**Kick-off: survey drone with rail launcher**

Our search and survey crews work from fields and tracks where there is no runway and often no room for a run-up. They need a small fixed-wing camera drone that comes with its own rail launcher. We'll build 40 systems a year for our own crews. This is a middle-priced tool: cost matters, but a lost aircraft or a hurt finger costs more.

**Aircraft**
- Carries 0.1 kg of camera and vision computer, looking down.
- Flies for at least 15 minutes.
- Weighs no more than 1.1 kg ready to fly.
- Stores assembled on the van's shelf, 0.9 m by 0.5 m.
- Lands on its belly on grass. It flies only in dry weather.

**Launch**
- The aircraft leaves at 1.1 times its stall speed or more, clear of the stall, in still air and into a 5 m/s head wind.
- One launch every ten minutes.
- Power comes from our 48 V field pack, which gives 400 A in short bursts. The ground station gives the launch command by CAN.
- Whatever moves on the rails must stop within the launcher if the supply fails, in 35 °C air and full sun.
- The crew stands at least 8 m away, with a stop button there. Nothing may re-arm without a deliberate reset.

**Launcher in the field**
- The whole system weighs no more than 35 kg, so that two people can lift it.
- It travels on a 3.2 m van floor without stripping the frame. Loose ground gear may come off.
- It stands on turf or soil and must not walk when it fires. It may stand in the rain all day.

**Our workshop**
We are a light fitting and electronics shop. At this volume we can't pay for moulds, and nobody here lays up laminates. Crews do their own repairs with hand tools, so wear parts must be easy to reach.

## Design

**How fast, and how hard**

The shelf sets the aircraft: 0.8 m span and about 0.13 m² of wing. At an estimated 0.92 kg and a lift coefficient of 0.7, it stalls at √(2 × 9.0 / (1.225 × 0.13 × 0.7)) = 12.7 m/s. It must therefore leave at 14 m/s or more, which is faster than a hand throw can be trusted to give.

I let the drive reach 16.8 m/s in 1.5 m, or 16.8² / 3 = 94 m/s². Carriage, belts, rotor and aircraft together count as about 6.8 kg, so inertia takes 640 N. With slope, friction and drag I allow 725 N. A 1.0 m throw would need 960 N for inertia alone, more than the drive's 810 N peak.

**No tail**

A tail of 0.02 m² would need an arm of about 0.45 × 0.13 × 0.16 / 0.02 = 0.47 m. That makes an aircraft 0.7 m long on a 0.5 m shelf. A tailless wing is 0.44 m long. It pays with a low maximum lift, hence the fast launch.

Each wing carries an upper and a lower leaf on one hinge pin. They move together for pitch and roll, and open on one side for yaw, so no fin is needed. At 25 m/s a leaf of 134 × 27 mm sees about 1.6 N, or 0.02 N m at the hinge. Its servo is rated at 0.12 N m.

The pusher propeller keeps the camera's view clear. Its motor is rated at 0.12 N m, with a 0.17 N m peak.

**Belt, not bungee**

A bungee has no belts or rotor to speed up, but for carriage and aircraft it would still have to store ½ × 5.2 × 16.8² = 730 J. Over 1.5 m, with its pull falling to nothing, it starts near 1 kN, and the crew must winch that. A toothed belt starts from rest and repeats its speed.

The motor gives 0.0318 N m per ampere. At 340 A, through 60:28 teeth and a 31.8 mm pulley radius, that is 728 N; 380 A gives about 810 N. In a throw the short belt passes at most 10.8 N m / 22.3 mm = 485 N of its 700 N. The long belt's teeth pass an estimated 600 N of 800 N, because the rotor keeps some of the force, and 700 N at the drive's peak.

Working pulls alone put about 640 N on the worse of the two 6902 shaft bearings. Belt tension adds to that; the sum has still to be held against a static rating above 2 kN.

The tight run passes round the front idler, so the idler feels up to 2 × 700 = 1,400 N. A 40 mm square tube between the belt's runs takes this in compression, and the rails don't have to.

**Stopping 830 J without power**

The carriage, belts and rotor count as 5.9 kg and hold ½ × 5.9 × 16.8² = 833 J. Braking with the motor's 810 N over the remaining 670 mm takes only 543 J, and needs a live supply. Rubber buffers alone would be far too small.

Two copper fins, 2 mm thick, run between 96 magnets instead. There is one slot on each side of the tube, so the side forces cancel. I estimate a peak of 2,100 N. The magnets are of a heat-resistant grade, because the fins' own field works against them in the sun.

Two 30 mm rubber buffers at the front catch what a hot brake leaves. A switch at the brake's mouth sees the fin and cuts the drive, whatever the encoder has counted.

**Leaving at the right angle**

The saddles hold the wing's chord 14° above the rail. Leaving straight along the rail would mean 14° to the air, and the tips stall near 11°.

So the braking carriage does the work. The aircraft overruns it, and a lobe at each wing root climbs a 23° ramp. I estimate 5.5 m/s up the ramp while the carriage still does 10.2 m/s. That gives 2.1 m/s across the rail and 15.3 m/s along it: a path 8° above the rail, and 6° to the air. The ramps push through the centre of gravity, so there is no kick in pitch.

Hooks under two cross pins in each saddle hold the aircraft down until then. Servo latches hold it while the propeller is tried. The propeller then stops, both latches open, and only then is the drive enabled. The head plates stand 205 mm apart, wider than the 178 mm propeller that has to pass.

**A carriage that can't lift**

The belt pulls below the centre of gravity, so the front lifts in the throw and the rear lifts in the stop. Four acetal wheels run on top of the rails. Inside the side slots, four tyred rollers hold the front down, at an estimated 105 N each, and four acetal shoes hold the rear, at 300 N each. The shoes wear, so they sit on eccentric studs that are reset with a screwdriver and a spanner.

**Made without moulds**

- Skins, saddles, housings and the idler fork are sintered PA12. The skins are 0.9 mm thick with their ribs grown in, and every hollow needs a way out for powder.
- Rails, crossbars, arms, leg and feet are one 35 mm slotted aluminium profile, sawn, and tapped where a screw enters an end.
- Plates are laser-cut aluminium, with drilled or bored holes where fit matters.
- Wheels, axles and spacers are turned.
- Carbon tubes carry the wings. The ramps put an estimated 2 N m on the 8 × 6 mm joiner: 2,000 / 34.4 mm³ = 58 MPa.

Motors, servos, belts, pulleys, bearings, magnets and electronics are bought, apart from three circuit boards of our own.

**Holding the ground**

The stop pulls the launcher forward. Each rail has a 25 × 6 mm stay to a ground screw, taking up to 1,050 N at the brake's peak. The stay's screw sits 16 mm from the bend, so that its head clears the radius: 1,050 × 16 / 150 mm³ = 112 MPa if the tab is free to tilt, against a yield near 190 MPa. A 4 mm strip would see 250 MPa. The tightened screw relieves it by clamping the tab to the rail's end, but this is the stand's weak spot and needs a pull test.

The throw pushes the other way, with 5.2 × 94 = 490 N, or about 260 N along each stay. Hinged at both ends, a stay 553 mm long buckles near 1,000 N. At 4 mm thick it would do so near 300 N, too close to the load.

**Leads and interlocks**

The carriage has its own small pack and radio, so no cable trails behind it. Two relays on the interlock board hold themselves in through the stop button and key. Only the reset button arms them again, and only with the contactor seen open. The motor's cable and its Hall lead enter the sealed box by separate glands.

**Putting it together**

The brake's steel yokes are bolted up empty, and the magnets slide in afterwards. The carriage goes on from the front, through the brake, before the front crossbar closes the frame. Strips of 2 mm on both sides of the fins centre them while the end plate is tightened. A worn carriage comes off the same way.

**Check against the brief**

- Payload 0.1 kg: met by estimate. The camera and computer fitted weigh 57 g, and 43 g more would raise the stall speed only to 13 m/s.
- Aircraft mass: met by estimate, 0.92 kg, or 0.96 kg with the full payload, of 1.1 kg.
- Shelf: met, 0.80 × 0.44 m on 0.9 × 0.5 m.
- 15 minutes: to be tested. Four fifths of 24.4 Wh allows a mean of 78 W.
- Belly landing: missed for the propeller, otherwise to be tested. The pod has ribs and a thick sole, but is 49 mm deep, and the propeller reaches down 89 mm: a blade that stops upright strikes the ground. It must fold, or be stopped level.
- Release speed: about 1.2 times stall by estimate, to be tested with a dummy.
- Clear of the stall: 6° in still air by estimate, to be tested. **Missed in a 5 m/s head wind.** The wind adds 4.9 m/s along the rail and takes 0.9 m/s off the speed across it, so the wing meets the air at about 10°, too near the tips' stall. The rail must lie level: it then loses no speed across, and 14° − atan(2.1 / 20.3) leaves 8°. Levelled at its present height, it leaves only 4 mm for the front leg, and in the throw the stays lift its rear end by 490 × tan 20° = 178 N, with no slope to press it down. So the stand and the stays' slope have to be worked out anew. Until that and the flatter climb-out are tested, crews must launch in near-still air.
- Launch every ten minutes: to be tested with a crew. The brake is no limit: the 0.35 kg of copper that runs between the magnets warms about 6 K a stop.
- 400 A and CAN: met, with 340 A in a throw and 380 A at most. 48 V: to be tested. At 16.8 m/s the motor turns at 10,800 rpm and, at 300 rpm/V, makes 36 V itself. That leaves 12 V at 340 A, so pack, leads, controller and motor together may have no more than 35 mΩ.
- Stop without supply: to be tested. I estimate 660 of the 670 mm with the brake at 50 °C; hotter than that, as dark steel can get in full sun, the buffers work, and whether they can take the rest has to be worked out.
- Crew distance, stop and reset: met, with a 10 m lead for 8 m, except at the cut-off switch. The fin has passed it after 240 mm, and nothing shown then keeps the drive off until a reset. The interlock board must.
- System mass: met; the pieces add up to about 29 kg, of 35 kg.
- Van floor: met, about 2.8 m of 3.2 m with the stays off.
- Not walking: to be tested, since it depends on the soil and on the stays.
- Rain: to be tested. The control box's lid has no screws along its short sides, where its seal spans 162 mm; it needs some there. The radio box's lid needs a seal, and the front plug and latch servos need rainproof types.
- No moulds, no lay-up: met. Wear parts: missed for the wheels, rollers and shoes. The shoes can be reset in place, but new parts go in only with the carriage off, which means taking away the belt, the front leg and the front crossbar. New ones must go in with the carriage in place. Rollers and shoes stand 16 mm high behind slots 8.4 mm wide, so openings in the rails, and fastenings that undo from outside, have to be worked out.
- Fingers: not shown. The drive's pulleys are covered, but the front idler is open behind and needs a guard, and safe loading has to be worked out.
- Cost: not costed; it needs quotes for 40 systems.

Two risks stay open. The tips are stalled while the aircraft is hooked down, and the propeller restarts only once it is free. Climbing at 18° without thrust, it is down to stall speed after 2.7 / (9.81 × sin 18°) = 0.9 s, sooner with drag. The restart and the tips' recovery have to be timed against that.

The model below still has the 10° rail, the rigid propeller and the hard-to-reach wear parts. I'm holding its release until these, the cut-off's missing reset and the other faults named above are put right.

design.py (build123d, millimetres) builds the pieces and their assembly, and ends with product, the parts list, where each made piece names the folder of its shop programs. Part 1 of 5:

FILE: design.py
"""Tailless survey drone on its belt-driven rail launcher."""

import functools
import math
from collections import defaultdict, namedtuple

from build123d import *


# ---------------------------------------------------------------- launcher
# Rail frame: x across, y rearward from the rails' rear ends, z up from the rails' axes.
LAUNCH_ANGLE = 10
RAIL_HEIGHT = 205  # rear ends above the floor
RAIL_LENGTH = 2600
RAIL_X = 125
THROW = 1500  # driven stroke
BRAKING = 670
STROKE = THROW + BRAKING
RELEASE = 400  # the aircraft leaves its saddles
MUZZLE = -RAIL_LENGTH

PROFILE = 35  # slot 8: takes the hammer nuts of the 30 series
HALF = PROFILE / 2
SLOT = 8.4
LIP, LIP_CHAMFER = 2.1, 0.8
CAVITY = 16.5
CORE = 14
CORE_HOLE = 5
CORE_TAP = 20  # depth of the M6 in a profile's end
WEB_OFFSET = 1.5
CORNER_VOID = (9.4, 15.7, 1.5)  # from, to, and the bevel of its inner corner
HEAD_WAY = 10.5  # lets an M6 head through the lips, onto the slot's floor

RAIL_IN, RAIL_OUT = RAIL_X - HALF, RAIL_X + HALF
FRONT_BAR_Y = MUZZLE + HALF
REAR_BAR_Y = -52.5
BRACKET_LEG, BRACKET_WALL, BRACKET_WIDTH, BRACKET_HOLE_AT = 30, 3, 30, 18

END_PLATE_T = 6
END_PLATE = [(59, 16), (59, -21), (42.5, -49), (28, -49), (28, -34)]  # right half, from the crossbar's axis
END_PLATE_TOP_HOLES = [(x, 0) for x in (-39.5, 0, 39.5)]
END_PLATE_LOW_HOLES = [(x, z) for x in (-36, 36) for z in (-25, -40)]

BUFFER_D, BUFFER_H, BUFFER_STUD = 25, 20, 6
FRONT_BUFFER_X, REAR_BUFFER_X = 20, 80
POST_D, POST_LENGTH, POST_TAP, POST_STUD, POST_RELIEF = 16, 55, 10, 9, (4.6, 1.5)
# The front buffers take what a hot brake leaves of the drive's top speed. The feet of their posts bear over the side walls of the crossbar's slot
FRONT_BUFFER_D, FRONT_BUFFER_H, FRONT_BUFFER_STUD = 30, 30, 20
FRONT_POST_D, FRONT_POST_LENGTH, FRONT_POST_TAP, FRONT_POST_FOOT = 18, 45, 23, (25, 5)

REAR_FOOT, REAR_FOOT_Y = 560, -50
BRACE_WIDTH = 20
FRONT_FOOT, LEG_LENGTH = 360, 450
FOOT_Z = BUFFER_H + HALF
FOOT_TOP = BUFFER_H + PROFILE
LEG_UNDER_Y = MUZZLE + 40
# A stay leads each rail's recoil straight into a ground screw, so that the stand carries only weight
STAY_WIDTH, STAY_T, STAY_SLOPE = 25, 6, 20
STAY_DROP, STAY_TAB, STAY_TOE, STAY_EYE = 16, 26, 50, 32  # from the upper bend to screw and end; from the lower bend to end and ground screw
GROUND_SCREW_D = 14
BLOCK_X = (157, 188)
BLOCK_Y = (-118, -5)
BLOCK_TOP, BLOCK_EAR = 7, 24
BLOCK_BOLTS_Y = (-70, -16)
BLOCK_SLEEVE, BLOCK_WASHER = (6.2, 8, 25), (6.4, 18, 1.6)  # the washer bridges the rail's slot under the sleeve
BLOCK_SEAT = RAIL_OUT + BLOCK_WASHER[2]
BLOCK_CHEEK, BLOCK_FORK, LEG_SOCKET = 9, 30, (22, 56)  # the leg's socket: half its width, and its depth
SOCKET_PLAY, SOCKET_LEAD = 0.3, 1.5  # on each side of a stand's profile, in its sintered socket
SENSOR_PLATE_X = 171
SENSOR_PLATE_HOLES = [(-78, 16), (-56, 16)]
HOME_SENSOR_AT, HOME_SENSOR_TIP, SENSOR_LENGTH = (-107, 15), 151, 30
HOME_LEAD_X = HOME_SENSOR_TIP + SENSOR_LENGTH + 1.5

# The long belt's teeth are rated for 800 N; they pass 600 N in a throw, and 700 N at the drive's peak. The short belt is good for 700 N
Belt = namedtuple("Belt", "name pitch width back land tooth")  # back and land from the pitch line; half a tooth: along the belt, depth under the land
LONG_BELT = Belt("HTD 8M", 8, 20, 1.55, 0.7, [(1.2, 3.1), (2.3, 1.7), (2.8, 0)])
SHORT_BELT = Belt("GT 5M", 5, 25, 1.17, 0.57, [(0.8, 1.9), (1.5, 0)])
MAIN_TEETH, BIG_TEETH, PINION_TEETH = 25, 60, 28
LONG_BELT_TEETH, SHORT_BELT_TEETH = 650, 85
TOOTH_PLAY, PULLEY_PLAY, PULLEY_FLANGE, PULLEY_HUB, MAIN_HUB = 0.25, 1, 1.5, 8, 4
PULLEY_RIM = PULLEY_PLAY + PULLEY_FLANGE  # on each side of the belt
IDLER_WIDTH = LONG_BELT.width + 2 * PULLEY_RIM
Pulley = namedtuple("Pulley", "belt teeth bore hub hub_length screw screw_at")
PULLEYS = {
    "main": Pulley(LONG_BELT, MAIN_TEETH, 15, 38, MAIN_HUB, 4, MAIN_HUB + IDLER_WIDTH / 2),  # its set screw goes in between two teeth
    "big": Pulley(SHORT_BELT, BIG_TEETH, 15, 38, PULLEY_HUB, 5, PULLEY_HUB / 2),
    "motor": Pulley(SHORT_BELT, PINION_TEETH, 12, 30, PULLEY_HUB, 4, PULLEY_HUB / 2),
}
SHAFT_Y, SHAFT_Z = REAR_BAR_Y, -88
IDLER_Y = SHAFT_Y - (LONG_BELT_TEETH - MAIN_TEETH) * LONG_BELT.pitch / 2
MOTOR_CENTRES = 99.21
MOTOR_Y = SHAFT_Y + MOTOR_CENTRES
MAIN_R = MAIN_TEETH * LONG_BELT.pitch / (2 * math.pi)
BELT_TOP = SHAFT_Z + MAIN_R + LONG_BELT.back
BELT_UNDER = SHAFT_Z + MAIN_R - LONG_BELT.land

DRIVE_PLATE_X, DRIVE_PLATE_T = 20, 8
DRIVE_OUT = DRIVE_PLATE_X + DRIVE_PLATE_T
# The main bearings are pressed onto the shaft only. Their outer rings slide into the plates, and the left one floats on a wave washer
DRIVE_BEARING = (15, 28, 7)  # 6902
DRIVE_SEAT, SEAT_THROUGH, LEAD_IN = DRIVE_BEARING[1] + 0.01, 23, 0.4  # the seat is H7
WAVE_WASHER, WAVE_HEIGHT, WAVE_SHIM = (23, 27.6, 0.3), 1.4, (20, 27.9, 0.1)  # it is 3.4 high when free, and presses with 40 N
FLOATING_X = -DRIVE_PLATE_X + WAVE_HEIGHT + WAVE_SHIM[2]  # the left bearing's inner face
JOURNAL_GRIP = 0.006  # journals are so much over size (k5)
MAIN_PULLEY_X = -MAIN_HUB - IDLER_WIDTH / 2
OUTER_PULLEY_X = 31
SHORT_BELT_X = OUTER_PULLEY_X + PULLEY_HUB + PULLEY_RIM + SHORT_BELT.width / 2
COLLAR_D = 18
SHAFT_X = (-48, 65)
ENCODER_BORE, ENCODER_X, ENCODER_SCREW_Z, READER_T = 8, -30, 13.5, 12
KEYS, KEY_LENGTH = {15: (5, 3), 12: (4, 2.5)}, 25  # DIN 6885, by shaft: width, depth in the shaft
KEY, KEY_DEPTH = KEYS[DRIVE_BEARING[0]]
KEYS_X = [x + 1 + KEY_LENGTH / 2 for x in (MAIN_PULLEY_X, OUTER_PULLEY_X)]
MOTOR_D, MOTOR_LENGTH, MOTOR_SHAFT, MOTOR_SHAFT_LENGTH, MOTOR_BOLTS = 70, 130, 12, 45, 56  # an inrunner: its case stands still
MOTOR_HOLES = [(MOTOR_BOLTS / 2 * y, MOTOR_BOLTS / 2 * z) for y, z in ((1, 0), (0, 1), (-1, 0), (0, -1))]
MOTOR_SLIDE, MOTOR_SLOT, MOTOR_WASHER = 4, 6, (5.3, 15, 2)  # DIN 7349: it bridges the slot, and bears on 120 mm2
GUARD_R, GUARD_DEPTH, GUARD_WALL = (55, 40), 45, 1.6
GUARD_HOLES = [(0, SHAFT_Z + 52.5), (MOTOR_Y, SHAFT_Z - 45)]
HOOD_R, HOOD_WALL, HOOD_FRONT = 35.5, 2, -125  # nearer to the belt's back than a tooth is deep, so that the belt cannot jump
HOOD_HOLES = [(SHAFT_Y + 31.5, SHAFT_Z + side * 31.5) for side in (-1, 1)]
READER_HOLES = [(SHAFT_Y - 22, SHAFT_Z + side * 10) for side in (-1, 1)]

IDLER_BEARING, IDLER_GRIP = (10, 22, 6), 0.008  # 6900, and how far its seat is under size (K7)
FORK_X, FORK_LENGTH = (HALF, 27), 75
TENSION_X = 22
LAMP_AT = (38.5, -79)
PLUG_AT, SOCKET_DEPTH, CLIP_AT = (-21.5, -61), 7, (7, -78)
LEAD_HOLE_AT, LEAD_WAY_AT = (13, -58), (MUZZLE + 12, -58)  # the front harness fans out through these
LEG_BOLTS = (14, 42)  # down from the leg's top

# The spine lies between the belt's runs: it takes the belt's pull and carries the brake
SPINE, SPINE_WALL, SPINE_Z = 2 * DRIVE_PLATE_X, 1.5, -93
SPINE_Y = (IDLER_Y + 42, SHAFT_Y - 40)
SPINE_SOCKET, SPINE_SLEEVE, SPINE_ACCESS = 15, (5.3, 8), 8.5
SPINE_BOLTS_Y = (-155, -105)

# The eddy-current brake is a twin: a fin and a slot on each side of the spine, so that it pushes neither spine nor rails aside
# Its magnets are of grade H, which keeps its strength against the fins' own field when the sun has heated the brake
MAGNET = (20, 25, 5)  # along the rail, upright, thick; neighbours alternate, and facing ones attract
MAGNET_COUNT, MAGNET_PITCH, MAGNET_Z = 24, 22.5, -84  # in each of the four rows
FIN_T, FIN_Y, FIN_HEIGHT, FIN_NOSE = 2, (-365, -125), 41, (24, 12)
FIN_Z = (MAGNET_Z - FIN_HEIGHT / 2, MAGNET_Z + FIN_HEIGHT / 2)
FIN_PLAY, FIN_FLOOR = 2.1, 8  # on each side, and below; the end plate is tightened with 2 mm strips on both sides of the fins
LINER_POCKET, LINER_SKIN, LINER_FUNNEL, LINER_EYE = MAGNET[2] + 0.1, 0.8, 30, 20
BRAKE_HALF = MAGNET_COUNT * MAGNET_PITCH / 2
BRAKE_Y = FIN_Y[0] - THROW - BRAKE_HALF
MAGNETS_ALONG = [(k + 0.5) * MAGNET_PITCH - BRAKE_HALF for k in range(MAGNET_COUNT)]  # from the brake's middle
YOKE_T, YOKE_HEIGHT, YOKE_GAP = 4, 33, FIN_T + 2 * (FIN_PLAY + LINER_SKIN + LINER_POCKET)
YOKE_Z = (MAGNET_Z - YOKE_HEIGHT / 2, MAGNET_Z + YOKE_HEIGHT / 2)
YOKE_LEG_COUNT, YOKE_LEG, YOKE_SPACER = 6, 24, (5.3, 16, YOKE_GAP)  # legs and spacers hold a pair of yokes apart against the magnets' 1700 N
YOKE_LEGS = [(2 * k + 1) * BRAKE_HALF / YOKE_LEG_COUNT - BRAKE_HALF for k in range(YOKE_LEG_COUNT)]
YOKE_BOLT_Z, YOKE_TIE_Z = -104, FIN_Z[0] - FIN_FLOOR - YOKE_SPACER[1] / 2
BRACE_LEG = YOKE_LEGS[1]
BRAKE_X = SPINE / 2 + YOKE_T + YOKE_GAP / 2
BRAKE_OUT = BRAKE_X + YOKE_GAP / 2 + YOKE_T
FIN_X = BRAKE_X - FIN_T / 2
# The cut-off switch sees the left fin's nose at the end of the driven stroke, whatever the encoder has counted
CUT_OFF_AT, CUT_OFF_GAP, CUT_OFF_D, CUT_OFF_LENGTH, CUT_OFF_LEAD = BRAKE_HALF + 16, 3.5, 12, 45, 3
CUT_OFF_TIES = (-250, -25, 200)

BOX_X, BOX_SIZE, BOX_WALL, BOX_FLOOR, BOX_CORNER, BOX_LID_T = -282, (150, 200, 72), 2.5, 3, 6, 1.5  # control box
BOX_RIM, BOX_GROOVE, BOX_SEAL = 7.5, (4.6, 2.2), (4, 3)  # the lid squeezes the foam by a quarter
STATION_AT, STATION_SIZE = (-330, 420), (68, 140, 53)  # its lead is 10 m long, so that the crew stands well behind; drawn short

# ---------------------------------------------------------------- carriage
PLATE_T, SHIM_T = 5, 1.5
PLATE_Y = (-345, -90)
PLATE_BOTTOM, PLATE_SHOULDER, PLATE_TOP = -21, 46, 113
PLATE_IN = RAIL_IN - SHIM_T - PLATE_T
CROSS_FRONT, CROSS_Z = -314, -6
CROSS_Y = CROSS_FRONT + HALF
WHEEL_D, WHEEL_WIDTH, WHEEL_RIB, WHEEL_RIB_D, WHEEL_BORE = 30, 24, 7.8, 35, 13
WHEEL_BEARING = (8, 16, 5)  # 688
WHEELS_Y, WHEEL_Z = (-328, -107), HALF + WHEEL_D / 2
PLATE_GAP = PROFILE + 2 * SHIM_T
AXLE_PILOT, AXLE_PLAY = 4.5, 0.03  # each end sits in a reamed hole of its plate
AXLE_LENGTH, AXLE_SHOULDER, AXLE_TAP = PLATE_GAP + 2 * AXLE_PILOT, 10, 9
AXLE_WASHER = (5.3, 15, 1)
WHEEL_SPACER = (8.1, 10.5, (PLATE_GAP - WHEEL_WIDTH) / 2)  # between inner ring and carriage plate
# Only acetal touches the rails. Inside their side slots, four tyred rollers hold the carriage's front down in the throw, with 105 N each,
#   and four shoes hold its rear down in the stop, with 300 N each on 100 mm2. Eccentric studs take up the shoes' play
ROLLER, ROLLER_SPACER, ROLLER_WASHER, ROLLER_Y = (5, 16, 4), (5.2, 7, 4.5), (5.2, 8, 1), -300
SHOE, SHOE_LEAD, SHOE_BORE, SHOE_PLAY, SHOE_Y = (32, 16, 4), (3, 1), 5, 0.1, -104
STUD_D, STUD_BODY, STUD_SHANK, STUD_THROW, STUD_GRIP, STUD_SLOT = 7, ROLLER_SPACER[2], 11.5, 0.5, 0.06, (1, 1.5)
# The striker bar meets the rear buffers with their whole faces. The fins' tails bear in its notches, so that the brake's moment
#   goes into the carriage plates by its tenons and does not twist the crossbar
STRIKER_T, STRIKER_HEIGHT, STRIKER_TENON, STRIKER_NOTCH = 6, 30, 14, 5
STRIKER_Y = REAR_BAR_Y - HALF - POST_LENGTH - BUFFER_H - STRIKER_T  # its front face
ARM_LENGTH, ARM_LEAN, ARM_TOP = 170, 25, (-315, 194)
ARM_LOW_BOLTS, ARM_HIGH_BOLTS = (152, 104), (51, 10)  # down from the arm's top
HEAD_FRONT, HEAD_TOP = -373, 250
HEAD_PLATE = [(HEAD_FRONT, 152), (-306, 127), (-262, 127), (-296, 200), (-296, 238), (-308, HEAD_TOP), (HEAD_FRONT, HEAD_TOP)]
HEAD_WINDOW = [(-341, 152), (-305, 138), (-323, 183), (-323, 218), (-341, 218)]
SADDLE_BOLTS = [(-360, 235), (-313, 229)]
CAP_BOLT = (-350, 164)
CAP_TOP, CAP_BOTTOM = 211, 157
CHANNEL = (8, 7.5)
CLAMP_Y, CLAMP_SIZE = -262.5, (36, 96, 8)  # six teeth of each belt end
CLAMP_HOLES = [(x, y) for x in (-14, 14) for y in (-32, 32)]
BELT_BLOCK_HALF, BELT_BLOCK_REAR = 42.5, CLAMP_Y + CLAMP_SIZE[1] / 2
BELT_BLOCK_FRONT_WALL, BELT_BLOCK_SIDE_WALL, BELT_BLOCK_FLOOR, BELT_BLOCK_FILLET = 10, 6.5, 6, 6.5
FIN_HOLES = [(y, z) for y in (-289, -242) for z in (-31, -44)]
RADIO_BOX, RADIO_WALL, RADIO_BOARD_Z = (100, 30, 30), 1.5, 6.5
BOARD_T, BOARD_CORNER, BOARD_HOLE = 1.6, 2, 2.7
RADIO_EAR_X, RADIO_LID_HOLES = 60, [(-51.5, -10), (51.5, 10)]
LATCH_BOARD, LATCH_BOARD_X, LATCH_BOARD_HOLES = (52, 24), 21.5, [(-22.5, 8.5), (22.5, 8.5)]
LATCH_PLUGS, LATCH_AERIAL = {"battery": (-22.5, 0), "left": (-13.5, 8.5), "right": (13, 8.5)}, (23, -9.5)
LATCH_SWITCH_X, RADIO_NOTCH_X, BUNG_D = -12, 26, 12
CHARGE_AT, CHARGE_D, CHARGE_LENGTH = (-37, 2), 8, 10  # the pack is charged through a socket in the lid

# ---------------------------------------------------------------- aircraft
# Aircraft frame: x along the span, y aft from the nose, z up from the chord plane.
NOSE = (0, -540, 344)
INCIDENCE = 14  # chord to rail while it is hooked into the saddles; it flies off their ramps, not along the rail
SKIN = 0.9
TRAILING_EDGE = 1
# x, leading edge y, leading edge z, chord, height above, depth below, trailing edge z, camber
BODY_ROWS = [
    (0, 0, 0, 375, 40, 17, 0, 0),
    (15, 10, 0, 362, 38, 17, 0, 0),
    (30, 31, 0, 336, 33, 16, 0, 0),
    (45, 54, 0, 307, 28, 15, 0, 0),
    (60, 77, 0, 278, 24, 14, 0, 0),
    (75, 101, 0, 248, 19, 13, 0, 0.5),
    (90, 125, 0, 219, 15, 12, 0, 1),
    (105, 149, 0, 189, 11.5, 10, 0, 1.8),
    (120, 173, 0, 160, 8.5, 8.5, 0, 2.7),
]
WING_ROWS = [BODY_ROWS[-1], (400, 372, -10, 66, 3.6, 3.6, -7, 1.1)]
ROOT_X, TIP_X = WING_ROWS[0][0], WING_ROWS[1][0]
SEAM_X, TIP_RAKE = 248, 7
REFLEX = 0.88  # share of the chord at which the camber line crosses it
# y, half width, depth
POD_ROWS = [(174, 9, 11), (186, 21, 24), (202, 28, 34), (226, 33, 43), (256, 37, 48), (288, 37, 49), (314, 31, 44), (336, 23, 35), (355, 19, 25)]
POD_FRONT_SCREWS, POD_FRONT_SEAT = [(-19, 208), (19, 208)], (-11.5, -14.5)  # from inside; head and joint face
POD_REAR_SCREWS, POD_REAR_SEAT = [(-17, 312), (17, 312)], (-16, -14)  # from below
POD_RIBS_Y, POD_RIB_WALL, POD_SOLE = (222, 262, 292), 2.4, 12  # it lands on the pod
CAMERA_Y, CAMERA_Z, CAMERA_HOLES = 240, -21, [(-10.5, -10.5), (10.5, 10.5)]
WINDOW_D, WINDOW_Z = 16, -41  # sunk, so that the ground does not scratch it
HATCH = [(22, 55), (57, 108), (57, 245)]  # right half
HATCH_SCREWS = [(x, y) for y, half in ((85, 29), (236, 44)) for x in (-half, half)]
HATCH_LEDGE, HATCH_GAP, HATCH_VENTS_Y = 4, 0.3, (66, 72, 78)
DRAIN_AT = (4, 102)  # rain from the vents runs off the wrapped battery, and out before the first floor rib
FLOOR_RIBS_Y = (105, 140, 183)
LONGERON_X, NOSE_FRAME_Y, SPAR_FRAME_Y = 60, 30, 265
NACELLE_R, FIREWALL_Y, FIREWALL_T, FIREWALL_EAR = 15, 366, 2, 19.5
PROP_MOTOR_HOLES = [(-9.5, 0), (9.5, 0), (0, -8), (0, 8)]  # 16 x 19 cross, M3
PROP_MOTOR_LENGTH, PROP_HUB, PROP_ANGLE = 26, 8, 14
JOINER_AT, JOINER_D, JOINER_END, SOCKET_D = (258, 1), 8, 180, 10
WING_SLEEVE_D = 9  # the joiner runs in carbon on both sides of the joint
GLUE_GAP = 0.2  # all round what is glued into a sintered bore
DOWEL_AT, DOWEL_OUT, DOWEL_SLOT = (191, 1), 16, (4.4, 3.4)  # it enters before the tongue, and only sets the wing's incidence
TONGUE_Y, TONGUE_Z, TONGUE_HALF, TONGUE_PLAY, TONGUE_LEAD = 222, (-1, 4), 7, 0.6, 1
WING_BOLT_X = 112
ROOT_PLUG_AT, ROOT_PLUG, ROOT_PLUG_PLAY = (281, 1), (16, 3, 9), 0.5  # plug and socket are potted while they are mated
BEAD, BEAD_PITCH, BEAD_SHARES = (1.2, 0.3), 37, (0.08, 0.7)  # width and height of the diagonal ribs under the wing
TRAY_Z, TRAY_T, TRAY_BOSS = -7.5, 1.5, 3
TRAY = [(18, 66), (18, 97), (27, 101), (27, 107), (51, 113), (51, 196), (29, 200), (29, 237)]  # right half
TRAY_SCREWS = [(x, y) for y, half in ((105, 22), (226, 24)) for x in (-half, half)]
BATTERY = (34, 105, 23)
STRAP_Y = 82
POWER_BOARD, POWER_BOARD_Y = (38, 52), 172
POWER_PLUGS = {"battery": (9.5, 17), "motor": (-9.5, 17), "autopilot": (-15.3, -5), "computer": (15.3, -4), "servos": (6, 4.4)}
POWER_BOARD_HOLES = [(side * x, y) for x, y in ((14.5, -22.5), (15, 4.5)) for side in (-1, 1)]
AUTOPILOT_Y, AUTOPILOT_HOLES = 217, [(x, y) for x in (-15.25, 15.25) for y in (-15.25, 15.25)]  # 30.5 mm square, M3
COMPUTER_AT, COMPUTER_HOLES = (-35, 147), [(x, y) for x in (-11.5, 11.5) for y in (-29, 29)]  # 23 x 58 mm, M2.5
ESC_Y, ESC_Z = 288, -13

# Hinge frame: x along the hinge toward the tip, y aft, z up.
LEAF_X, LEAF_CHORD = (257, 384), 27
HINGE_LENGTH, KNUCKLE_D, KNUCKLES, KNUCKLE_GAP, PIN_D = 135, 6, 8, 0.4, 1.5
PIN_SEAT, PIN_WAY, HINGE_BUSH = 7, 2.1, (1.55, 2.5, 4)  # the brass bushes are strung on the pin while their glue sets
HORN_AT = {"upper": 47, "lower": 77}
LEAF_POSE = {"upper": -15, "lower": 12}  # trailing edge down is positive
LEAF_RANGE = {"upper": (-40, 20), "lower": (-20, 40)}
LEAF_WINDOW = (-7, 3.5, 22)  # from and to along the hinge, beside the upper horn; rear edge
HORN_T, HORN_EYE, HORN_ROOT = 1.5, (2, -11), (5, 12)
SERVO_AT = (-38, -1.5)
WING_SERVO = (23.5, 8, 17, 5)  # length, thickness, height, shaft from the front end
SERVO_STANDOFF = 2.5
COVER_Z, COVER_T = -5.5, 1
COVER = [(18, -47), (76, -46), (87, -40), (87, -13), (18, -13)]
COVER_SCREWS = [(22, -33), (83, -22)]
COVER_RIB, COVER_RIB_Y, COVER_RIBS = (22, 4, 1.2), -31, (-8, -15)  # length, width, height; two lie inboard of each servo's arm
ROD_D, ROD_BEND, ROD_OFFSET, ROD_HOOK, ROD_TAIL = 1, 1.5, 2.5, 4, 5
ROD_PLAY, HORN_EYE_D = 0.03, 2
STOPPER_D, STOPPER_LENGTH, STOPPER_STUD = 4.5, 4.5, 2.2  # a linkage stopper in each horn sets the leaf's neutral
E_CLIP, E_CLIP_Z = (1.5, 4, 0.4), -HORN_T / 2 - 0.1  # DIN 6799, in a groove of the stopper's stud
SPAR_D, SPAR_X, SPAR_SHARE = 4, (142, 282), 0.2
REAR_SPAR_D, REAR_SPAR_Y, REAR_SPAR_SPAN = 2, -6, (-50, 143)
REAR_SPAR_LENGTH = REAR_SPAR_SPAN[1] - REAR_SPAR_SPAN[0]
PROBE_D, PROBE_LENGTH = 5, 12

# Saddle and latch, in the aircraft frame
SADDLE_TOP, SADDLE_LEDGE, SADDLE_FLANGE, SADDLE_BOTTOM = -8.6, -23, -28, -80
SADDLE_NOSE, SADDLE_REAR = (124, 164), 280
HARDPOINT_X, HARDPOINT_T = 135, 3
RUNNER_Z, TOE_Y, TOE_Z = -19, 202, -14
THRUST_PIN_AT, THRUST_PIN_D, THRUST_PIN_X = (258, -13), 3, 121
HOOK_PIN_AT, HOOK_Z, HOOK_PLAY = (216, -21.2), -27, 0.5
RUNNER_LEAD, SLOT_HALF, SLOT_MOUTH, SLOT_FLARE_Y = (3.5, 2), 2, 5.5, (172, 196)  # lead-ins for loading
# As the carriage brakes, the aircraft overruns it, and a lobe at each wing root rides up a ramp in its saddle. The ramps turn its path
#   8 degrees up from the rail, so that the wing is at its trim angle of attack, 6 degrees, when it comes free. Their push goes through
#   the centre of gravity, so that it leaves without a kick in pitch
RAMP_SLOPE = 23  # to the rail
RAMP_ANGLE, RAMP_Y, RAMP_X = RAMP_SLOPE - INCIDENCE, (166, 243), 127.5
LOBE_Y, LOBE_R, LOBE_WIDTH = 220, 20, 4
HARDPOINT_HOLES = [(207, -1), (237, -1)]
LATCH_AT, LATCH_T, LATCH_RANGE = (202, -38), 2, 90
LATCH_HOLES = [(-4, 0), (4, 0)]
LATCH_SERVO = (23, 12, 22, 6)
LATCH_EARS, LATCH_EAR_Z = (-8.5, 19.5), 15  # ear holes along the case, and their height

# ---------------------------------------------------------------- frames
X, Y, Z = Vector(1, 0, 0), Vector(0, 1, 0), Vector(0, 0, 1)
ON_END = (Align.CENTER, Align.CENTER, Align.MIN)
SIDES = (-1, 1)
PANEL_NUTS = {12: (14, 3), 20: (24, 4), 25: (30, 4)}  # across flats, height
PANEL_GASKETS, GASKET_T, GASKET_SQUEEZED = {8: 11, 12: 15, 20: 24, 25: 32}, 1.2, 1  # outside, by thread
WASHERS = {4: (4.3, 9, 0.8), 5: (5.3, 10, 1)}  # bore, outside, thickness
CLEARANCE = {2: 2.4, 2.5: 2.9, 3: 3.4, 4: 4.5, 5: 5.5, 6: 6.6}


def at(origin, z, x=None):
    """The place at origin whose z axis is z."""
    return Location(Plane(origin=origin, z_dir=z, x_dir=x))


def point(frame, *p):
    return (frame * Pos(*p)).position


def way(frame, v):
    return point(frame, *v) - frame.position


def sided(side, v):
    """A point or direction on the right (1), or its mirror image on the left (-1)."""
    return Vector(side * v.X, v.Y, v.Z)


def hand(side, place, flip="y", thickness=0):
    """A place on the right, or its mirror image, in which the piece's own x, y or z is reversed."""
    if side > 0:
        return place
    x, z = sided(side, way(place, X)), sided(side, way(place, Z))
    return at(sided(side, point(place, 0, 0, thickness)), -z if flip == "z" else z, -x if flip == "x" else x)


def across(x, y=0, z=0):
    """A place whose z axis is the frame's x, and whose x and y are the frame's y and z."""
    return at((x, y, z), X, Y)


def row_at(x, rows=BODY_ROWS + WING_ROWS[1:]):
    """The section's sizes at any place along the span."""
    a, b = next(((a, b) for a, b in zip(rows, rows[1:]) if abs(x) <= b[0]), rows[-2:])
    share = (abs(x) - a[0]) / (b[0] - a[0])
    return (x, *(p + (q - p) * share for p, q in zip(a[1:], b[1:])))


def on_wing(x, share, side=0):
    """The point at a share of the chord: on the upper skin (1), the camber line (0) or the lower skin (-1)."""
    _, y, z, chord, above, below, tail, camber = row_at(x)
    fullness = 10 * (0.2969 * math.sqrt(share) - 0.126 * share - 0.3516 * share**2 + 0.2843 * share**3 - 0.1036 * share**4)  # NACA four-digit thickness
    line = z + (tail - z) * share + camber * 8.13 * share * (1 - share) * (REFLEX - share)
    return Vector(x, y + chord * share, line + side * ((above if side > 0 else below) * fullness + TRAILING_EDGE / 2 * share))


def skin_z(x, y, side):
    _, front, _, chord, *_ = row_at(x)
    return on_wing(x, min(max((y - front) / chord, 0.001), 1), side).Z


def hinge_frame():
    sweep = (on_wing(TIP_X, 1) - on_wing(ROOT_X, 1)).normalized()
    start, end = (on_wing(x, 1 - LEAF_CHORD / sweep.X / row_at(x)[3]) for x in LEAF_X)
    along = (end - start).normalized()
    return at(start, along.cross(on_wing(sum(LEAF_X) / 2, 1) - start), along)


RAIL = Pos(0, 0, RAIL_HEIGHT) * Rot(-LAUNCH_ANGLE, 0, 0)
SEATED = Pos(*NOSE) * Rot(-INCIDENCE, 0, 0)
AIR = RAIL * SEATED
HINGE = hinge_frame()
BRAKE = Pos(0, BRAKE_Y, 0)
ARM = Pos(0, *ARM_TOP) * Rot(ARM_LEAN, 0, 0)
RAMP = Pos(0, RAMP_Y[0], SADDLE_TOP) * Rot(-RAMP_ANGLE, 0, 0)
SPAR_ENDS = [on_wing(x, SPAR_SHARE) for x in SPAR_X]
SPAR_WAY = (SPAR_ENDS[1] - SPAR_ENDS[0]).normalized()
SPAR_LENGTH = round((SPAR_ENDS[1] - SPAR_ENDS[0]).length)
LEG_Y = point(RAIL, 0, LEG_UNDER_Y, -135).Y
LEG_TOP = RAIL.inverse() * Pos(0, LEG_Y, FOOT_TOP + LEG_LENGTH)
FOOT_SEAT = RAIL.inverse() * Pos(0, REAR_FOOT_Y, FOOT_TOP)
BRACE_ENDS = [Vector(0, LEG_Y + HALF + BRACKET_HOLE_AT, FOOT_Z), point(RAIL, 0, BRAKE_Y + BRACE_LEG, YOKE_TIE_Z)]
BRACE_LENGTH = (BRACE_ENDS[1] - BRACE_ENDS[0]).length
STAY = Pos(point(RAIL, 0, 0, -STAY_DROP)) * Rot(-STAY_SLOPE, 0, 0) * Rot(0, 0, 90)  # at the upper bend, with x down the stay
STAY_LENGTH = STAY.position.Z / math.sin(math.radians(STAY_SLOPE))
STAY_BENDS = (90 + LAUNCH_ANGLE - STAY_SLOPE, STAY_SLOPE)
STAY_ENDS = [Rot(0, STAY_BENDS[0], 0), Pos(STAY_LENGTH, 0, 0) * Rot(0, -STAY_BENDS[1], 0)]  # the undersides of tab and toe


def side_view(frame, y, z):
    """Where a point of that frame lies in the rail's y and z."""
    p = point(frame, 0, y, z)
    return p.Y, p.Z


def both_halves(half):
    return [*half, *((-x, y) for x, y in half[::-1])]


# ---------------------------------------------------------------- features
def block(x0, x1, y0, y1, z0, z1, mode=Mode.ADD):
    with Locations(((x0 + x1) / 2, (y0 + y1) / 2, (z0 + z1) / 2)):
        Box(abs(x1 - x0), abs(y1 - y0), abs(z1 - z0), mode=mode)


def pocket(*sizes):
    block(*sizes, mode=Mode.SUBTRACT)


def boss(start, direction, d, length, mode=Mode.ADD):
    with Locations(at(start, direction)):
        Cylinder(d / 2, length, align=ON_END, mode=mode)


def bore(start, direction, d, length):
    boss(start, direction, d, length, Mode.SUBTRACT)


def lead_in(start, direction, d):
    """The room of a 45 degree chamfer at the mouth of a bore."""
    with Locations(at(Vector(start) - direction * 0.2, direction)):
        Cone(d / 2 + LEAD_IN + 0.2, d / 2 - 0.2, LEAD_IN + 0.4, align=ON_END)


def outline(corners, radius=0, holes=(), windows=(), plane=Plane.XY):
    """A polygon with round corners (x, y, and its own radius if it has one), less holes (x, y, d) and windows (corners, radius)."""
    radii = {tuple(c[:2]): c[2] if len(c) > 2 else radius for c in corners}
    with BuildSketch(plane) as sketch:
        Polygon(*radii, align=None)
        for r in sorted(set(radii.values()) - {0}):
            fillet([v for v in sketch.vertices() if any(q == r and math.dist((v.X, v.Y), c) < 1e-4 for c, q in radii.items())], r)
        for window in windows:
            add(outline(*window), mode=Mode.SUBTRACT)
        for x, y, d in holes:
            with Locations((x, y)):
                Circle(d / 2, mode=Mode.SUBTRACT)
    return sketch.sketch


def prism(corners, start, end, radius=0, plane=Plane.XY, mode=Mode.ADD):
    extrude(outline(corners, radius, plane=plane.offset(start)), amount=end - start, dir=plane.z_dir, mode=mode)


def turned(corners):
    """Revolves a half section of (radius, z) about z."""
    revolve(outline(corners, plane=Plane.XZ), Axis.Z)


def sized(places, d):
    return [(x, y, d) for x, y in places]


def flat_piece(sketch, thickness):
    with BuildPart() as piece:
        extrude(sketch, amount=thickness, dir=Z)
    return piece.part


def plug_seat(inward):
    """The room of a root plug or socket, with the way for its leads behind its shoulder."""
    (y, z), (width, height, depth), play = ROOT_PLUG_AT, ROOT_PLUG, ROOT_PLUG_PLAY
    for half, deep in ((width / 2 + play, depth), (width / 2 - 2, depth + 3)):
        block(ROOT_X - inward, ROOT_X + inward * deep, y - half, y + half, z - height / 2 - GLUE_GAP, z + height / 2 + GLUE_GAP)


def plug_housing(inward):
    (y, z), (width, height, depth), wall = ROOT_PLUG_AT, ROOT_PLUG, 1.8
    block(ROOT_X, ROOT_X + inward * (depth + 1.5), y - width / 2 - wall, y + width / 2 + wall, z - height / 2 - wall, z + height / 2 + wall)


def mirrored(part):
    with BuildPart() as piece:
        add(part)
        mirror(about=Plane.YZ, mode=Mode.REPLACE)
    return piece.part


# ---------------------------------------------------------------- aircraft: skin
SHARES = [(k / 12) ** 2 for k in range(13)]


def aerofoil(x):
    """The outer section at x: one curve from the trailing edge round the nose and back."""
    points = [on_wing(x, s, 1) for s in SHARES[::-1]] + [on_wing(x, s, -1) for s in SHARES[1:]]
    curve = Edge.make_spline(points, parameters=list(range(len(points))))
    return Wire([curve, Edge.make_line(points[-1], points[0])])


def hollow(x, wall, first, last):
    """The section of the room inside the skin, between two shares of the chord."""
    sides = []
    for side in (1, -1):
        points = []
        for k in range(10):
            p = on_wing(x, first + (last - first) * (k / 9) ** 1.6, side)
            slopes = [(skin_z(p.X + dx, p.Y + dy, side) - skin_z(p.X - dx, p.Y - dy, side)) / 2 for dx, dy in ((1, 0), (0, 1))]
            points.append(p - Z * side * wall * math.hypot(1, *slopes))
        sides.append(points)
    upper, lower = sides[0], sides[1][::-1]
    curves = [Edge.make_spline(p, parameters=list(range(10))) for p in (upper, lower)]
    return Wire([curves[0], Edge.make_line(upper[-1], lower[0]), curves[1], Edge.make_line(lower[-1], upper[0])])


BODY_STATIONS = [-row[0] for row in BODY_ROWS[:0:-1]] + [row[0] for row in BODY_ROWS]


@functools.cache
def body_skin():
    return Solid.make_loft([aerofoil(x) for x in BODY_STATIONS])


@functools.cache
def body_room(wall):
    """Thicker walls are needed only under the hatch, so their rooms end further from the edges."""
    return Solid.make_loft([hollow(x, wall, *((0.02, 0.92) if wall <= SKIN else (0.025, 0.85))) for x in BODY_STATIONS])


def wing_skin(x0, x1):
    return Solid.make_loft([aerofoil(x0), aerofoil(x1)], ruled=True)


def wing_room(x0, x1):
    return Solid.make_loft([hollow(x, SKIN, 0.035, 0.88) for x in (x0, x1)], ruled=True)


def pod_skin(wall=0):
    sections = []
    for k, (y, half, depth) in enumerate(POD_ROWS):
        before, after = POD_ROWS[max(k - 1, 0)], POD_ROWS[min(k + 1, len(POD_ROWS) - 1)]
        half, depth = (size - wall * math.hypot(1, (after[i] - before[i]) / (after[0] - before[0])) for i, size in ((1, half), (2, depth)))
        if wall and k == len(POD_ROWS) - 1:  # the room opens at the rear, where the cooling air leaves
            y, half, depth = y + wall / 2, half - wall / 2, depth - wall / 2
        y += wall * (k == 0)
        turns = [math.pi * j / 10 for j in range(11)]
        points = [Vector(half * math.cos(t), y, wall / 2 - (depth + wall / 2) * math.sin(t)) for t in turns]
        sections.append(Wire([Edge.make_spline(points, [-Z, Z], parameters=list(range(11))), Edge.make_line(points[-1], points[0])]))
    return Solid.make_loft(sections)


def hatch_plan(grow, z0=6, z1=50):
    with BuildPart() as plan:
        with BuildSketch(Plane.XY.offset(z0)) as sketch:
            Polygon(*both_halves(HATCH), align=None)
            fillet(sketch.vertices(), 10)
            if grow:
                offset(amount=grow)
        extrude(amount=z1 - z0)
    return plan.part


def hatch_seat(x, y):
    """Height of the face on which the hatch is screwed down."""
    return round(skin_z(x, y, 1)) - 4.5


# ---------------------------------------------------------------- aircraft: centre body
def body_frames():
    """Root ribs, longerons, bulkheads, the hatch's screw seats and all bosses, before the skin trims them."""
    with BuildPart() as half:
        block(ROOT_X - 2, ROOT_X + 1, 150, 350, -30, 30)  # root rib
        block(LONGERON_X, LONGERON_X + 1, 60, 350, -30, 40)
        for y, z, d in ((125, 3, 20), (155, 4, 24), (188, 4, 24), (221, 3, 21), (276, 2, 14), (298, 1.5, 9)):
            bore((LONGERON_X - 1, y, z), X, d, 3)
        block(0, ROOT_X, SPAR_FRAME_Y - 1, SPAR_FRAME_Y, -30, 45)
        for x, z, d in ((0, 6, 22), (26, 5, 20), (47, 4, 14), (80, 1.5, 12), (100, 1.5, 9)):
            bore((x, SPAR_FRAME_Y - 2, z), Y, d, 3)
        block(0, 0.6, 50, TRAY[-1][1], -30, TRAY_Z - 1.5)  # keel and floor ribs spread the landing's blow
        for y in FLOOR_RIBS_Y:
            block(0, LONGERON_X, y - 0.5, y + 0.5, -30, TRAY_Z)
        block(0, 0.6, HATCH[-1][1] + 3, 318, 8, 45)  # spine and deck ribs behind the hatch
        block(0, 0.6, SPAR_FRAME_Y + 6, 312, -30, 10)
        block(0, LONGERON_X, 299.5, 300.5, -30, 45)
        for x, d in ((16, 14), (40, 12)):
            bore((x, 299, 4), Y, d, 2)
        block(0, 45, NOSE_FRAME_Y - 1, NOSE_FRAME_Y, -30, 45)
        bore((0, NOSE_FRAME_Y - 2, 9), Y, 24, 3)
        block(WING_BOLT_X - 7.5, ROOT_X, TONGUE_Y - TONGUE_HALF - 2, TONGUE_Y + TONGUE_HALF + 2, TONGUE_Z[0] - 2, 30)
        boss((ROOT_X, *DOWEL_AT), -X, 7, DOWEL_OUT - 2)
        plug_housing(-1)
        boss((ROOT_X, *JOINER_AT), -X, SOCKET_D + 3, 12)
        boss((LONGERON_X - 3, *JOINER_AT), X, SOCKET_D + 3, 7)
        for x, y in TRAY_SCREWS[1::2]:
            boss((x, y, TRAY_Z), -Z, 6, 20)
        boss((*POD_FRONT_SCREWS[1], POD_FRONT_SEAT[0]), -Z, 7, 20)
        for x, y in HATCH_SCREWS[1::2]:
            seat = hatch_seat(x, y)
            prism([(x - 3.5, y - 3.5), (x + 14, y - 3.5), (x + 14, y + 3.5), (x - 3.5, y + 3.5)], seat - 5, seat + 20, 3)
        block(0, 12, 38, 60, -30, TRAY_Z + TRAY_T)  # the battery's nose rests here
        pocket(-1, 11, 39, 61, -31, TRAY_Z + TRAY_T - 1)
        block(0, 0.6, NOSE_FRAME_Y, 62, -30, TRAY_Z + 0.6)
        block(0, 45, 0, NOSE_FRAME_Y, -30, -3.5)  # the chin is solid: the nose drops onto it after the pod has touched down
        boss((0, 0, 0), Y, 9, PROBE_LENGTH - 1)  # holds the air-speed probe
        block(FIREWALL_EAR - 4, FIREWALL_EAR + 4, FIREWALL_Y - 30, FIREWALL_Y, -5, 5)
        mirror(about=Plane.YZ)
    return half.part


def nacelle(wall=0):
    with BuildPart() as part:
        with BuildSketch():
            with BuildLine():
                start, end = (5 - wall, FIREWALL_Y - 86 + wall), (NACELLE_R - wall, FIREWALL_Y + wall)
                ThreePointArc(start, (NACELLE_R - 2.5 - wall, FIREWALL_Y - 42), end)
                Polyline(end, (0, end[1]), (0, start[1]), start)
            make_face()
        revolve(axis=Axis.Y)
    return Rot(0, 45, 0) * part.part

def body_holes():
    with BuildPart() as half:
        with BuildSketch(Plane.YZ.offset(ROOT_X + 1)):
            with Locations(DOWEL_AT):
                SlotOverall(*DOWEL_SLOT)
        extrude(amount=-DOWEL_OUT - 2)
        lead_in((ROOT_X, *DOWEL_AT), -X, DOWEL_SLOT[0])
        half_width, low, high = TONGUE_HALF + TONGUE_PLAY, TONGUE_Z[0] - TONGUE_PLAY, TONGUE_Z[1]
        block(WING_BOLT_X - 6.1, ROOT_X + 1, TONGUE_Y - half_width, TONGUE_Y + half_width, low, high)
        with BuildSketch(Plane.YZ.offset(ROOT_X - TONGUE_LEAD)):
            with Locations((TONGUE_Y, (low + high) / 2)):
                Rectangle(2 * half_width, high - low)
        extrude(amount=2 * TONGUE_LEAD, taper=-45)
        boss((WING_BOLT_X, TONGUE_Y, 0), Z, CLEARANCE[3], 20)
        boss((WING_BOLT_X, TONGUE_Y, TONGUE_Z[1] + 4), Z, 6.4, 20)
        plug_seat(-1)
        boss((0, *JOINER_AT), X, SOCKET_D + 2 * GLUE_GAP, ROOT_X + 1)
        boss((*DRAIN_AT, -20), Z, 3, 7)
        boss((ROOT_X + 1, 203, 2), -X, 7, 5)  # lets the powder out
        for x, y in TRAY_SCREWS[1::2]:
            boss((x, y, TRAY_Z + 1), -Z, 1.7, 6.8)
        boss((*POD_FRONT_SCREWS[1], TRAY_Z), -Z, 2.6, 20)
        boss((*POD_REAR_SCREWS[1], TRAY_Z - 0.5), -Z, 1.7, 20)
        for x, y in HATCH_SCREWS[1::2]:
            boss((x, y, hatch_seat(x, y)), Z, 7.6, 20)
            boss((x, y, hatch_seat(x, y)), -Z, 3, 4)
        boss((FIREWALL_EAR, FIREWALL_Y + 1, 0), -Y, 4, 8)
        block(0, FIREWALL_EAR + 5, FIREWALL_Y, FIREWALL_Y + 20, -20, 20)
        mirror(about=Plane.YZ)
        boss((0, -1, 0), Y, PROBE_D + 0.1, 20)
        boss((0, 246, -20), Z, 12, 12)  # camera lead, battery leads and cooling air
        boss((0, 326, -20), Z, 11, 16)  # cooling air for the motor
    return half.part


def make_centre_body():
    with BuildPart() as ledge:
        add(hatch_plan(2))
        add(body_room(2.2), mode=Mode.SUBTRACT)
    with BuildPart() as recess:
        add(hatch_plan(HATCH_GAP))
        add(body_room(1.1), mode=Mode.SUBTRACT)
    with BuildPart() as room:
        add(body_room(SKIN))
        add(nacelle(1.2))
        add(ledge.part, mode=Mode.SUBTRACT)
        add(hatch_plan(-HATCH_LEDGE))
        add(body_frames(), mode=Mode.SUBTRACT)
    with BuildPart() as body:
        add(body_skin())
        add(nacelle())
        for side in SIDES:
            boss((side * FIREWALL_EAR, FIREWALL_Y, 0), -Y, 8, 10)
        block(-9, 9, ESC_Y - 18, ESC_Y + 18, ESC_Z, -6)  # pad for the motor controller
        for x, y in TRAY_SCREWS[2:]:  # the rear bosses reach down into the pod
            boss((x, y, TRAY_Z - 2), -Z, 5, 5.5)
        for places, (_, face), height in ((POD_FRONT_SCREWS, POD_FRONT_SEAT, 2.5), (POD_REAR_SCREWS, POD_REAR_SEAT, 8.5)):
            for x, y in places:
                boss((x, y, face), Z, 5, height)
        add(room.part, mode=Mode.SUBTRACT)
        add(recess.part, mode=Mode.SUBTRACT)
        add(body_holes(), mode=Mode.SUBTRACT)
    return body.part


def make_hatch():
    with BuildPart() as room:
        add(body_room(SKIN))
        for x, y in HATCH_SCREWS:
            bore((x, y, hatch_seat(x, y)), Z, 7, 20)
    with BuildPart() as hatch:
        add(hatch_plan(0))
        add(body_skin(), mode=Mode.INTERSECT)
        add(room.part, mode=Mode.SUBTRACT)
        for x, y in HATCH_SCREWS:
            bore((x, y, hatch_seat(x, y) - 1), Z, CLEARANCE[2], 20)
            bore((x, y, hatch_seat(x, y) + 1.5), Z, 4.6, 20)
        with BuildSketch():  # cooling air comes in here
            with Locations(*[(0, y) for y in HATCH_VENTS_Y]):
                SlotOverall(22, 2.5)
        extrude(amount=50, mode=Mode.SUBTRACT)
    return hatch.part


def make_pod():
    with BuildPart() as ribs:
        block(-POD_SOLE / 2, POD_SOLE / 2, POD_ROWS[1][0], POD_ROWS[-2][0], -60, -15)
        for y in POD_RIBS_Y:
            block(-40, 40, y - 0.6, y + 0.6, -60, -2)
        add(pod_skin(POD_RIB_WALL), mode=Mode.SUBTRACT)
    with BuildPart() as room:
        add(pod_skin(SKIN))
        add(ribs.part, mode=Mode.SUBTRACT)
        for places, (_, face) in ((POD_FRONT_SCREWS, POD_FRONT_SEAT), (POD_REAR_SCREWS, POD_REAR_SEAT)):
            for x, y in places:
                bore((x, y, face), -Z, 7, 40)
        for x, y in CAMERA_HOLES:
            bore((x, CAMERA_Y + y, CAMERA_Z), -Z, 5, 40)
        bore((0, CAMERA_Y, WINDOW_Z + 2), -Z, WINDOW_D + 3, 20)
    with BuildPart() as pod:
        add(pod_skin())
        add(room.part, mode=Mode.SUBTRACT)
        with Locations((0, 0, -0.2)):
            add(body_skin(), mode=Mode.SUBTRACT)
        bore((0, 340, 0), Y, 2 * NACELLE_R + 0.6, 30)
        for x, y in POD_FRONT_SCREWS:
            bore((x, y, POD_FRONT_SEAT[1]), -Z, 1.7, 7.5)
        for x, y in POD_REAR_SCREWS:
            bore((x, y, 0), -Z, 2.6, 60)
            bore((x, y, POD_REAR_SEAT[0]), -Z, 5, 40)
        for x, y in CAMERA_HOLES:
            bore((x, CAMERA_Y + y, CAMERA_Z), -Z, 1.7, 7)
        bore((0, CAMERA_Y, WINDOW_Z + 3), -Z, WINDOW_D - 2, 20)
        bore((0, CAMERA_Y, WINDOW_Z), -Z, WINDOW_D + 0.2, 20)
    return pod.part


def make_tray():
    """Stands on z = 0. The boards' stand-offs are grown on"""
    bosses = [(x, POWER_BOARD_Y + y) for x, y in POWER_BOARD_HOLES] + [(x, AUTOPILOT_Y + y) for x, y in AUTOPILOT_HOLES]
    bosses += [(COMPUTER_AT[0] + x, COMPUTER_AT[1] + y) for x, y in COMPUTER_HOLES]
    windows = [([(-w, a), (w, a), (w, b), (-w, b)], 3) for w, a, b in ((11, 96, 130), (10, 154, 188), (10, 206, 230))]
    windows.append(([(-42, 125), (-28, 125), (-28, 169), (-42, 169)], 3))
    with BuildPart() as tray:
        extrude(outline(both_halves(TRAY), 1.5, sized(TRAY_SCREWS, 2.6), windows), amount=TRAY_T, dir=Z)
        stop = NOSE_FRAME_Y + BATTERY[1] + 0.5
        block(-15, 15, stop, stop + 3, TRAY_T, TRAY_T + 3)  # takes the battery's push at launch
        with Locations(*[(x, y, TRAY_T) for x, y in bosses]):
            Cylinder(2.75, TRAY_BOSS, align=ON_END)
        with Locations(*[(x, y, 0) for x, y in bosses]):
            Cylinder(0.85, TRAY_T + TRAY_BOSS, align=ON_END, mode=Mode.SUBTRACT)
    return tray.part


def make_firewall():
    with BuildPart() as firewall:
        with BuildSketch() as sketch:
            Circle(NACELLE_R)
            SlotCenterToCenter(2 * FIREWALL_EAR, 8)
            fillet(sketch.vertices().filter_by(lambda v: 5 < abs(v.X) < NACELLE_R and abs(v.Y) > 1), 2)
            Circle(4, mode=Mode.SUBTRACT)
            with Locations(*PROP_MOTOR_HOLES, (-FIREWALL_EAR, 0), (FIREWALL_EAR, 0)):
                Circle(CLEARANCE[3] / 2, mode=Mode.SUBTRACT)
        extrude(amount=FIREWALL_T)
    return firewall.part


# ---------------------------------------------------------------- aircraft: wings (right hand; the left ones are mirrored)
def spar_holes():
    with BuildPart() as holes:
        boss(SPAR_ENDS[0], SPAR_WAY, SPAR_D + 2 * GLUE_GAP, SPAR_LENGTH + 0.6)
        boss(point(HINGE, REAR_SPAR_SPAN[0], REAR_SPAR_Y, 0), way(HINGE, X), REAR_SPAR_D + 2 * GLUE_GAP, 250)
        with Locations(HINGE):  # the rear spar's way lies open but for short eyes, so that the powder falls out
            half = REAR_SPAR_D / 2
            block(REAR_SPAR_SPAN[0] + 6, -19, REAR_SPAR_Y - 4, REAR_SPAR_Y, -half, half)
            block(0.5, HINGE_LENGTH - 0.5, REAR_SPAR_Y, 0, -half, half)
    return holes.part


def beads(x0, x1, *clear):
    """The diagonal ribs that stand out of the lower skin between two stations."""
    width, height = BEAD
    field = [tuple(on_wing(x, share))[:2] for x, share in ((x0, BEAD_SHARES[0]), (x1, BEAD_SHARES[0]), (x1, BEAD_SHARES[1]), (x0, BEAD_SHARES[1]))]
    with BuildSketch(Plane.XY.offset(-30)) as lattice:
        for turn in (-45, 45):
            with Locations(Pos(SEAM_X, on_wing(SEAM_X, 0.3).Y) * Rot(0, 0, turn)):
                with GridLocations(BEAD_PITCH / math.sqrt(2), 0, 15, 1):
                    Rectangle(width, 400)
        add(outline(field), mode=Mode.INTERSECT)
        for corners in clear:
            add(outline(corners), mode=Mode.SUBTRACT)
    with BuildPart() as ribs:
        extrude(lattice.sketch, amount=50, dir=Z)
        add(Pos(0, 0, -height) * wing_skin(ROOT_X, TIP_X), mode=Mode.INTERSECT)
    return ribs.part


def web(x0, x1, share):
    """An upright shear web along a share of the chord."""
    a, b = on_wing(x0, share), on_wing(x1, share)
    prism([(a.X, a.Y), (b.X, b.Y), (b.X, b.Y + 1.1), (a.X, a.Y + 1.1)], -40, 20)


@functools.cache
def make_inner_panel_right():
    with BuildPart() as frames:
        web(ROOT_X, SEAM_X, 0.3)
        block(JOINER_END + 0.5, JOINER_END + 2, 200, 360, -20, 20)  # rib at the joiner's end
        boss((ROOT_X, *JOINER_AT), X, WING_SLEEVE_D + 2.4, JOINER_END - ROOT_X + 1)
        boss((ROOT_X, *DOWEL_AT), X, 6, 10)
        block(HARDPOINT_X - 3, HARDPOINT_X + 3, TOE_Y - 3, 245, -20, 4.5)
        for y, z in HARDPOINT_HOLES:
            boss((ROOT_X, y, z), X, 7, 20)
        plug_housing(1)
        boss(SPAR_ENDS[0] - SPAR_WAY * 3, SPAR_WAY, SPAR_D + 2.4, 22)
        boss(SPAR_ENDS[1] - SPAR_WAY * 64, SPAR_WAY, SPAR_D + 2.4, 30)
        with Locations(HINGE):
            block(REAR_SPAR_SPAN[0] - 2, 0, REAR_SPAR_Y - 2.2, REAR_SPAR_Y + 2.2, -10, 10)
    with BuildPart() as room:
        add(wing_room(ROOT_X + 2, SEAM_X - 1.2))
        add(frames.part, mode=Mode.SUBTRACT)
    with BuildPart() as holes:
        add(spar_holes())
        boss((ROOT_X - 1, *JOINER_AT), X, WING_SLEEVE_D + 2 * GLUE_GAP, JOINER_END - ROOT_X + 1.5)
        boss((JOINER_END, *JOINER_AT), X, 5, 4)  # lets the powder out
        boss((ROOT_X - 1, *DOWEL_AT), X, 3.2, 9)
        block(HARDPOINT_X - HARDPOINT_T / 2, HARDPOINT_X + HARDPOINT_T / 2 + 0.2, TOE_Y - 0.2, 242.2, -20, 3.2)
        for y, z in HARDPOINT_HOLES:
            boss((ROOT_X - 1, y, z), X, CLEARANCE[2.5], 20)
            boss((ROOT_X - 1, y, z), X, 5, 5.5)
        plug_seat(1)
        boss(on_wing(ROOT_X, 0.8) - X, X, 4.5, 4)  # ways for powder and servo leads
        for x in (JOINER_END + 1, SEAM_X):
            for share, d in ((0.105, 4.5), (0.43, 8), (0.55, 7)):
                boss(on_wing(x, share) - X * 2, X, d, 4)
        for x in (150, 205, 228):
            boss(on_wing(x, 0.3) - Y * 1.6, Y, 5, 4.3)
        boss((WING_BOLT_X, TONGUE_Y, TONGUE_Z[0] - 1), Z, 4, 7)
    with BuildPart() as tongue:
        block(WING_BOLT_X - 5.5, ROOT_X + 1.9, TONGUE_Y - TONGUE_HALF, TONGUE_Y + TONGUE_HALF, *TONGUE_Z)
        chamfer(tongue.edges().group_by(Axis.X)[0], TONGUE_LEAD)
    with BuildPart() as lobe:
        centre = point(RAMP, ROOT_X, (LOBE_Y - RAMP_Y[0]) / math.cos(math.radians(RAMP_ANGLE)), LOBE_R)
        boss(centre, X, 2 * LOBE_R, LOBE_WIDTH)
        split(bisect_by=Plane.XY.offset(-4.5), keep=Keep.BOTTOM)
    with BuildPart() as panel:
        add(wing_skin(ROOT_X, SEAM_X))
        add([tongue.part, lobe.part, beads(ROOT_X + 40, SEAM_X - 1)])
        add(room.part, mode=Mode.SUBTRACT)
        add(holes.part, mode=Mode.SUBTRACT)
    return panel.part


LEAF_SLANT = math.tan(math.asin(way(HINGE, X).Y))  # the leaves' ends run fore and aft


def leaf_plan(gap, front, rear):
    """The leaves' outline in the hinge frame, so much inside the wing's cut-out."""
    r, run = KNUCKLE_D / 2, (rear - KNUCKLE_D / 2) * LEAF_SLANT
    return [(gap, front), (HINGE_LENGTH - gap, front), (HINGE_LENGTH - gap, r), (HINGE_LENGTH - 4 * gap + run, rear), (4 * gap + run, rear), (gap, r)]


@functools.cache
def make_tip_panel_right():
    length, thick, height, shaft = WING_SERVO
    with BuildPart() as frames:  # in the hinge frame
        prism(COVER, -10, COVER_Z + 2.2, 3)
        for s in HORN_AT.values():
            block(s - SERVO_STANDOFF - height - 1.2, s + 3.6, SERVO_AT[0] - shaft - 1.2, SERVO_AT[0] - shaft + length + 1.2, -10, 10)
        for x, y in COVER_SCREWS:
            boss((x, y, -10), Z, 5, 20)
        block(-30, 170, REAR_SPAR_Y - 2.2, 40, -10, 10)
    with BuildPart() as pad:
        prism(COVER, COVER_Z, SERVO_AT[1], 3)
    with BuildPart() as holes:
        prism(leaf_plan(0, -KNUCKLE_D / 2 - KNUCKLE_GAP, 40), -10, 10)
        boss((-PIN_SEAT, 0, 0), X, PIN_WAY, 170)
        boss((-HINGE_BUSH[2], 0, 0), X, HINGE_BUSH[1] + 0.2, HINGE_LENGTH + 2 * HINGE_BUSH[2])
        for s in HORN_AT.values():
            y = SERVO_AT[0] - shaft
            block(s - SERVO_STANDOFF - height - 0.2, s - SERVO_STANDOFF + 0.2, y - 0.2, y + length + 0.2, -10, SERVO_AT[1] + thick / 2)
            block(s - SERVO_STANDOFF, s + 2.6, SERVO_AT[0] - 5.5, SERVO_AT[0] + 9, -10, SERVO_AT[1] + 3.4)
        block(24, HORN_AT["lower"] - 8, -20, -15.5, -10, 1)  # servo leads
        for x, y in COVER_SCREWS:
            boss((x, y, COVER_Z - 1), Z, 1.7, 7.2)
    with BuildPart() as room:
        add(wing_room(SEAM_X + 1.2, TIP_X - TIP_RAKE - 3))
        add(HINGE * frames.part, mode=Mode.SUBTRACT)
        bore(SPAR_ENDS[1] + SPAR_WAY * 2, -SPAR_WAY, SPAR_D + 2.4, 50)
    front, rear = on_wing(TIP_X, 0), on_wing(TIP_X, 1)
    smooth = [[tuple(point(HINGE, x, y, 0))[:2] for x, y in ((x0, y0), (x1, y0), (x1, 60), (x0, 60))] for x0, x1, y0 in ((15, 90, -70), (-8, 170, -10))]
    with BuildPart() as panel:
        add(wing_skin(SEAM_X, TIP_X + 2))
        add(beads(SEAM_X + 1, LEAF_X[1], *smooth))
        split(bisect_by=Plane(origin=(TIP_X, front.Y, 0), z_dir=(rear.Y - front.Y, TIP_RAKE, 0)), keep=Keep.BOTTOM)  # the tip is raked
        add(HINGE * pad.part)
        add(room.part, mode=Mode.SUBTRACT)
        add(HINGE * holes.part, mode=Mode.SUBTRACT)
        add(spar_holes(), mode=Mode.SUBTRACT)
        for share, d in ((0.105, 4.5), (0.43, 8), (0.55, 7)):
            bore(on_wing(SEAM_X, share) - X * 2, X, d, 4)
    return panel.part


KNUCKLE_PITCH = HINGE_LENGTH / KNUCKLES
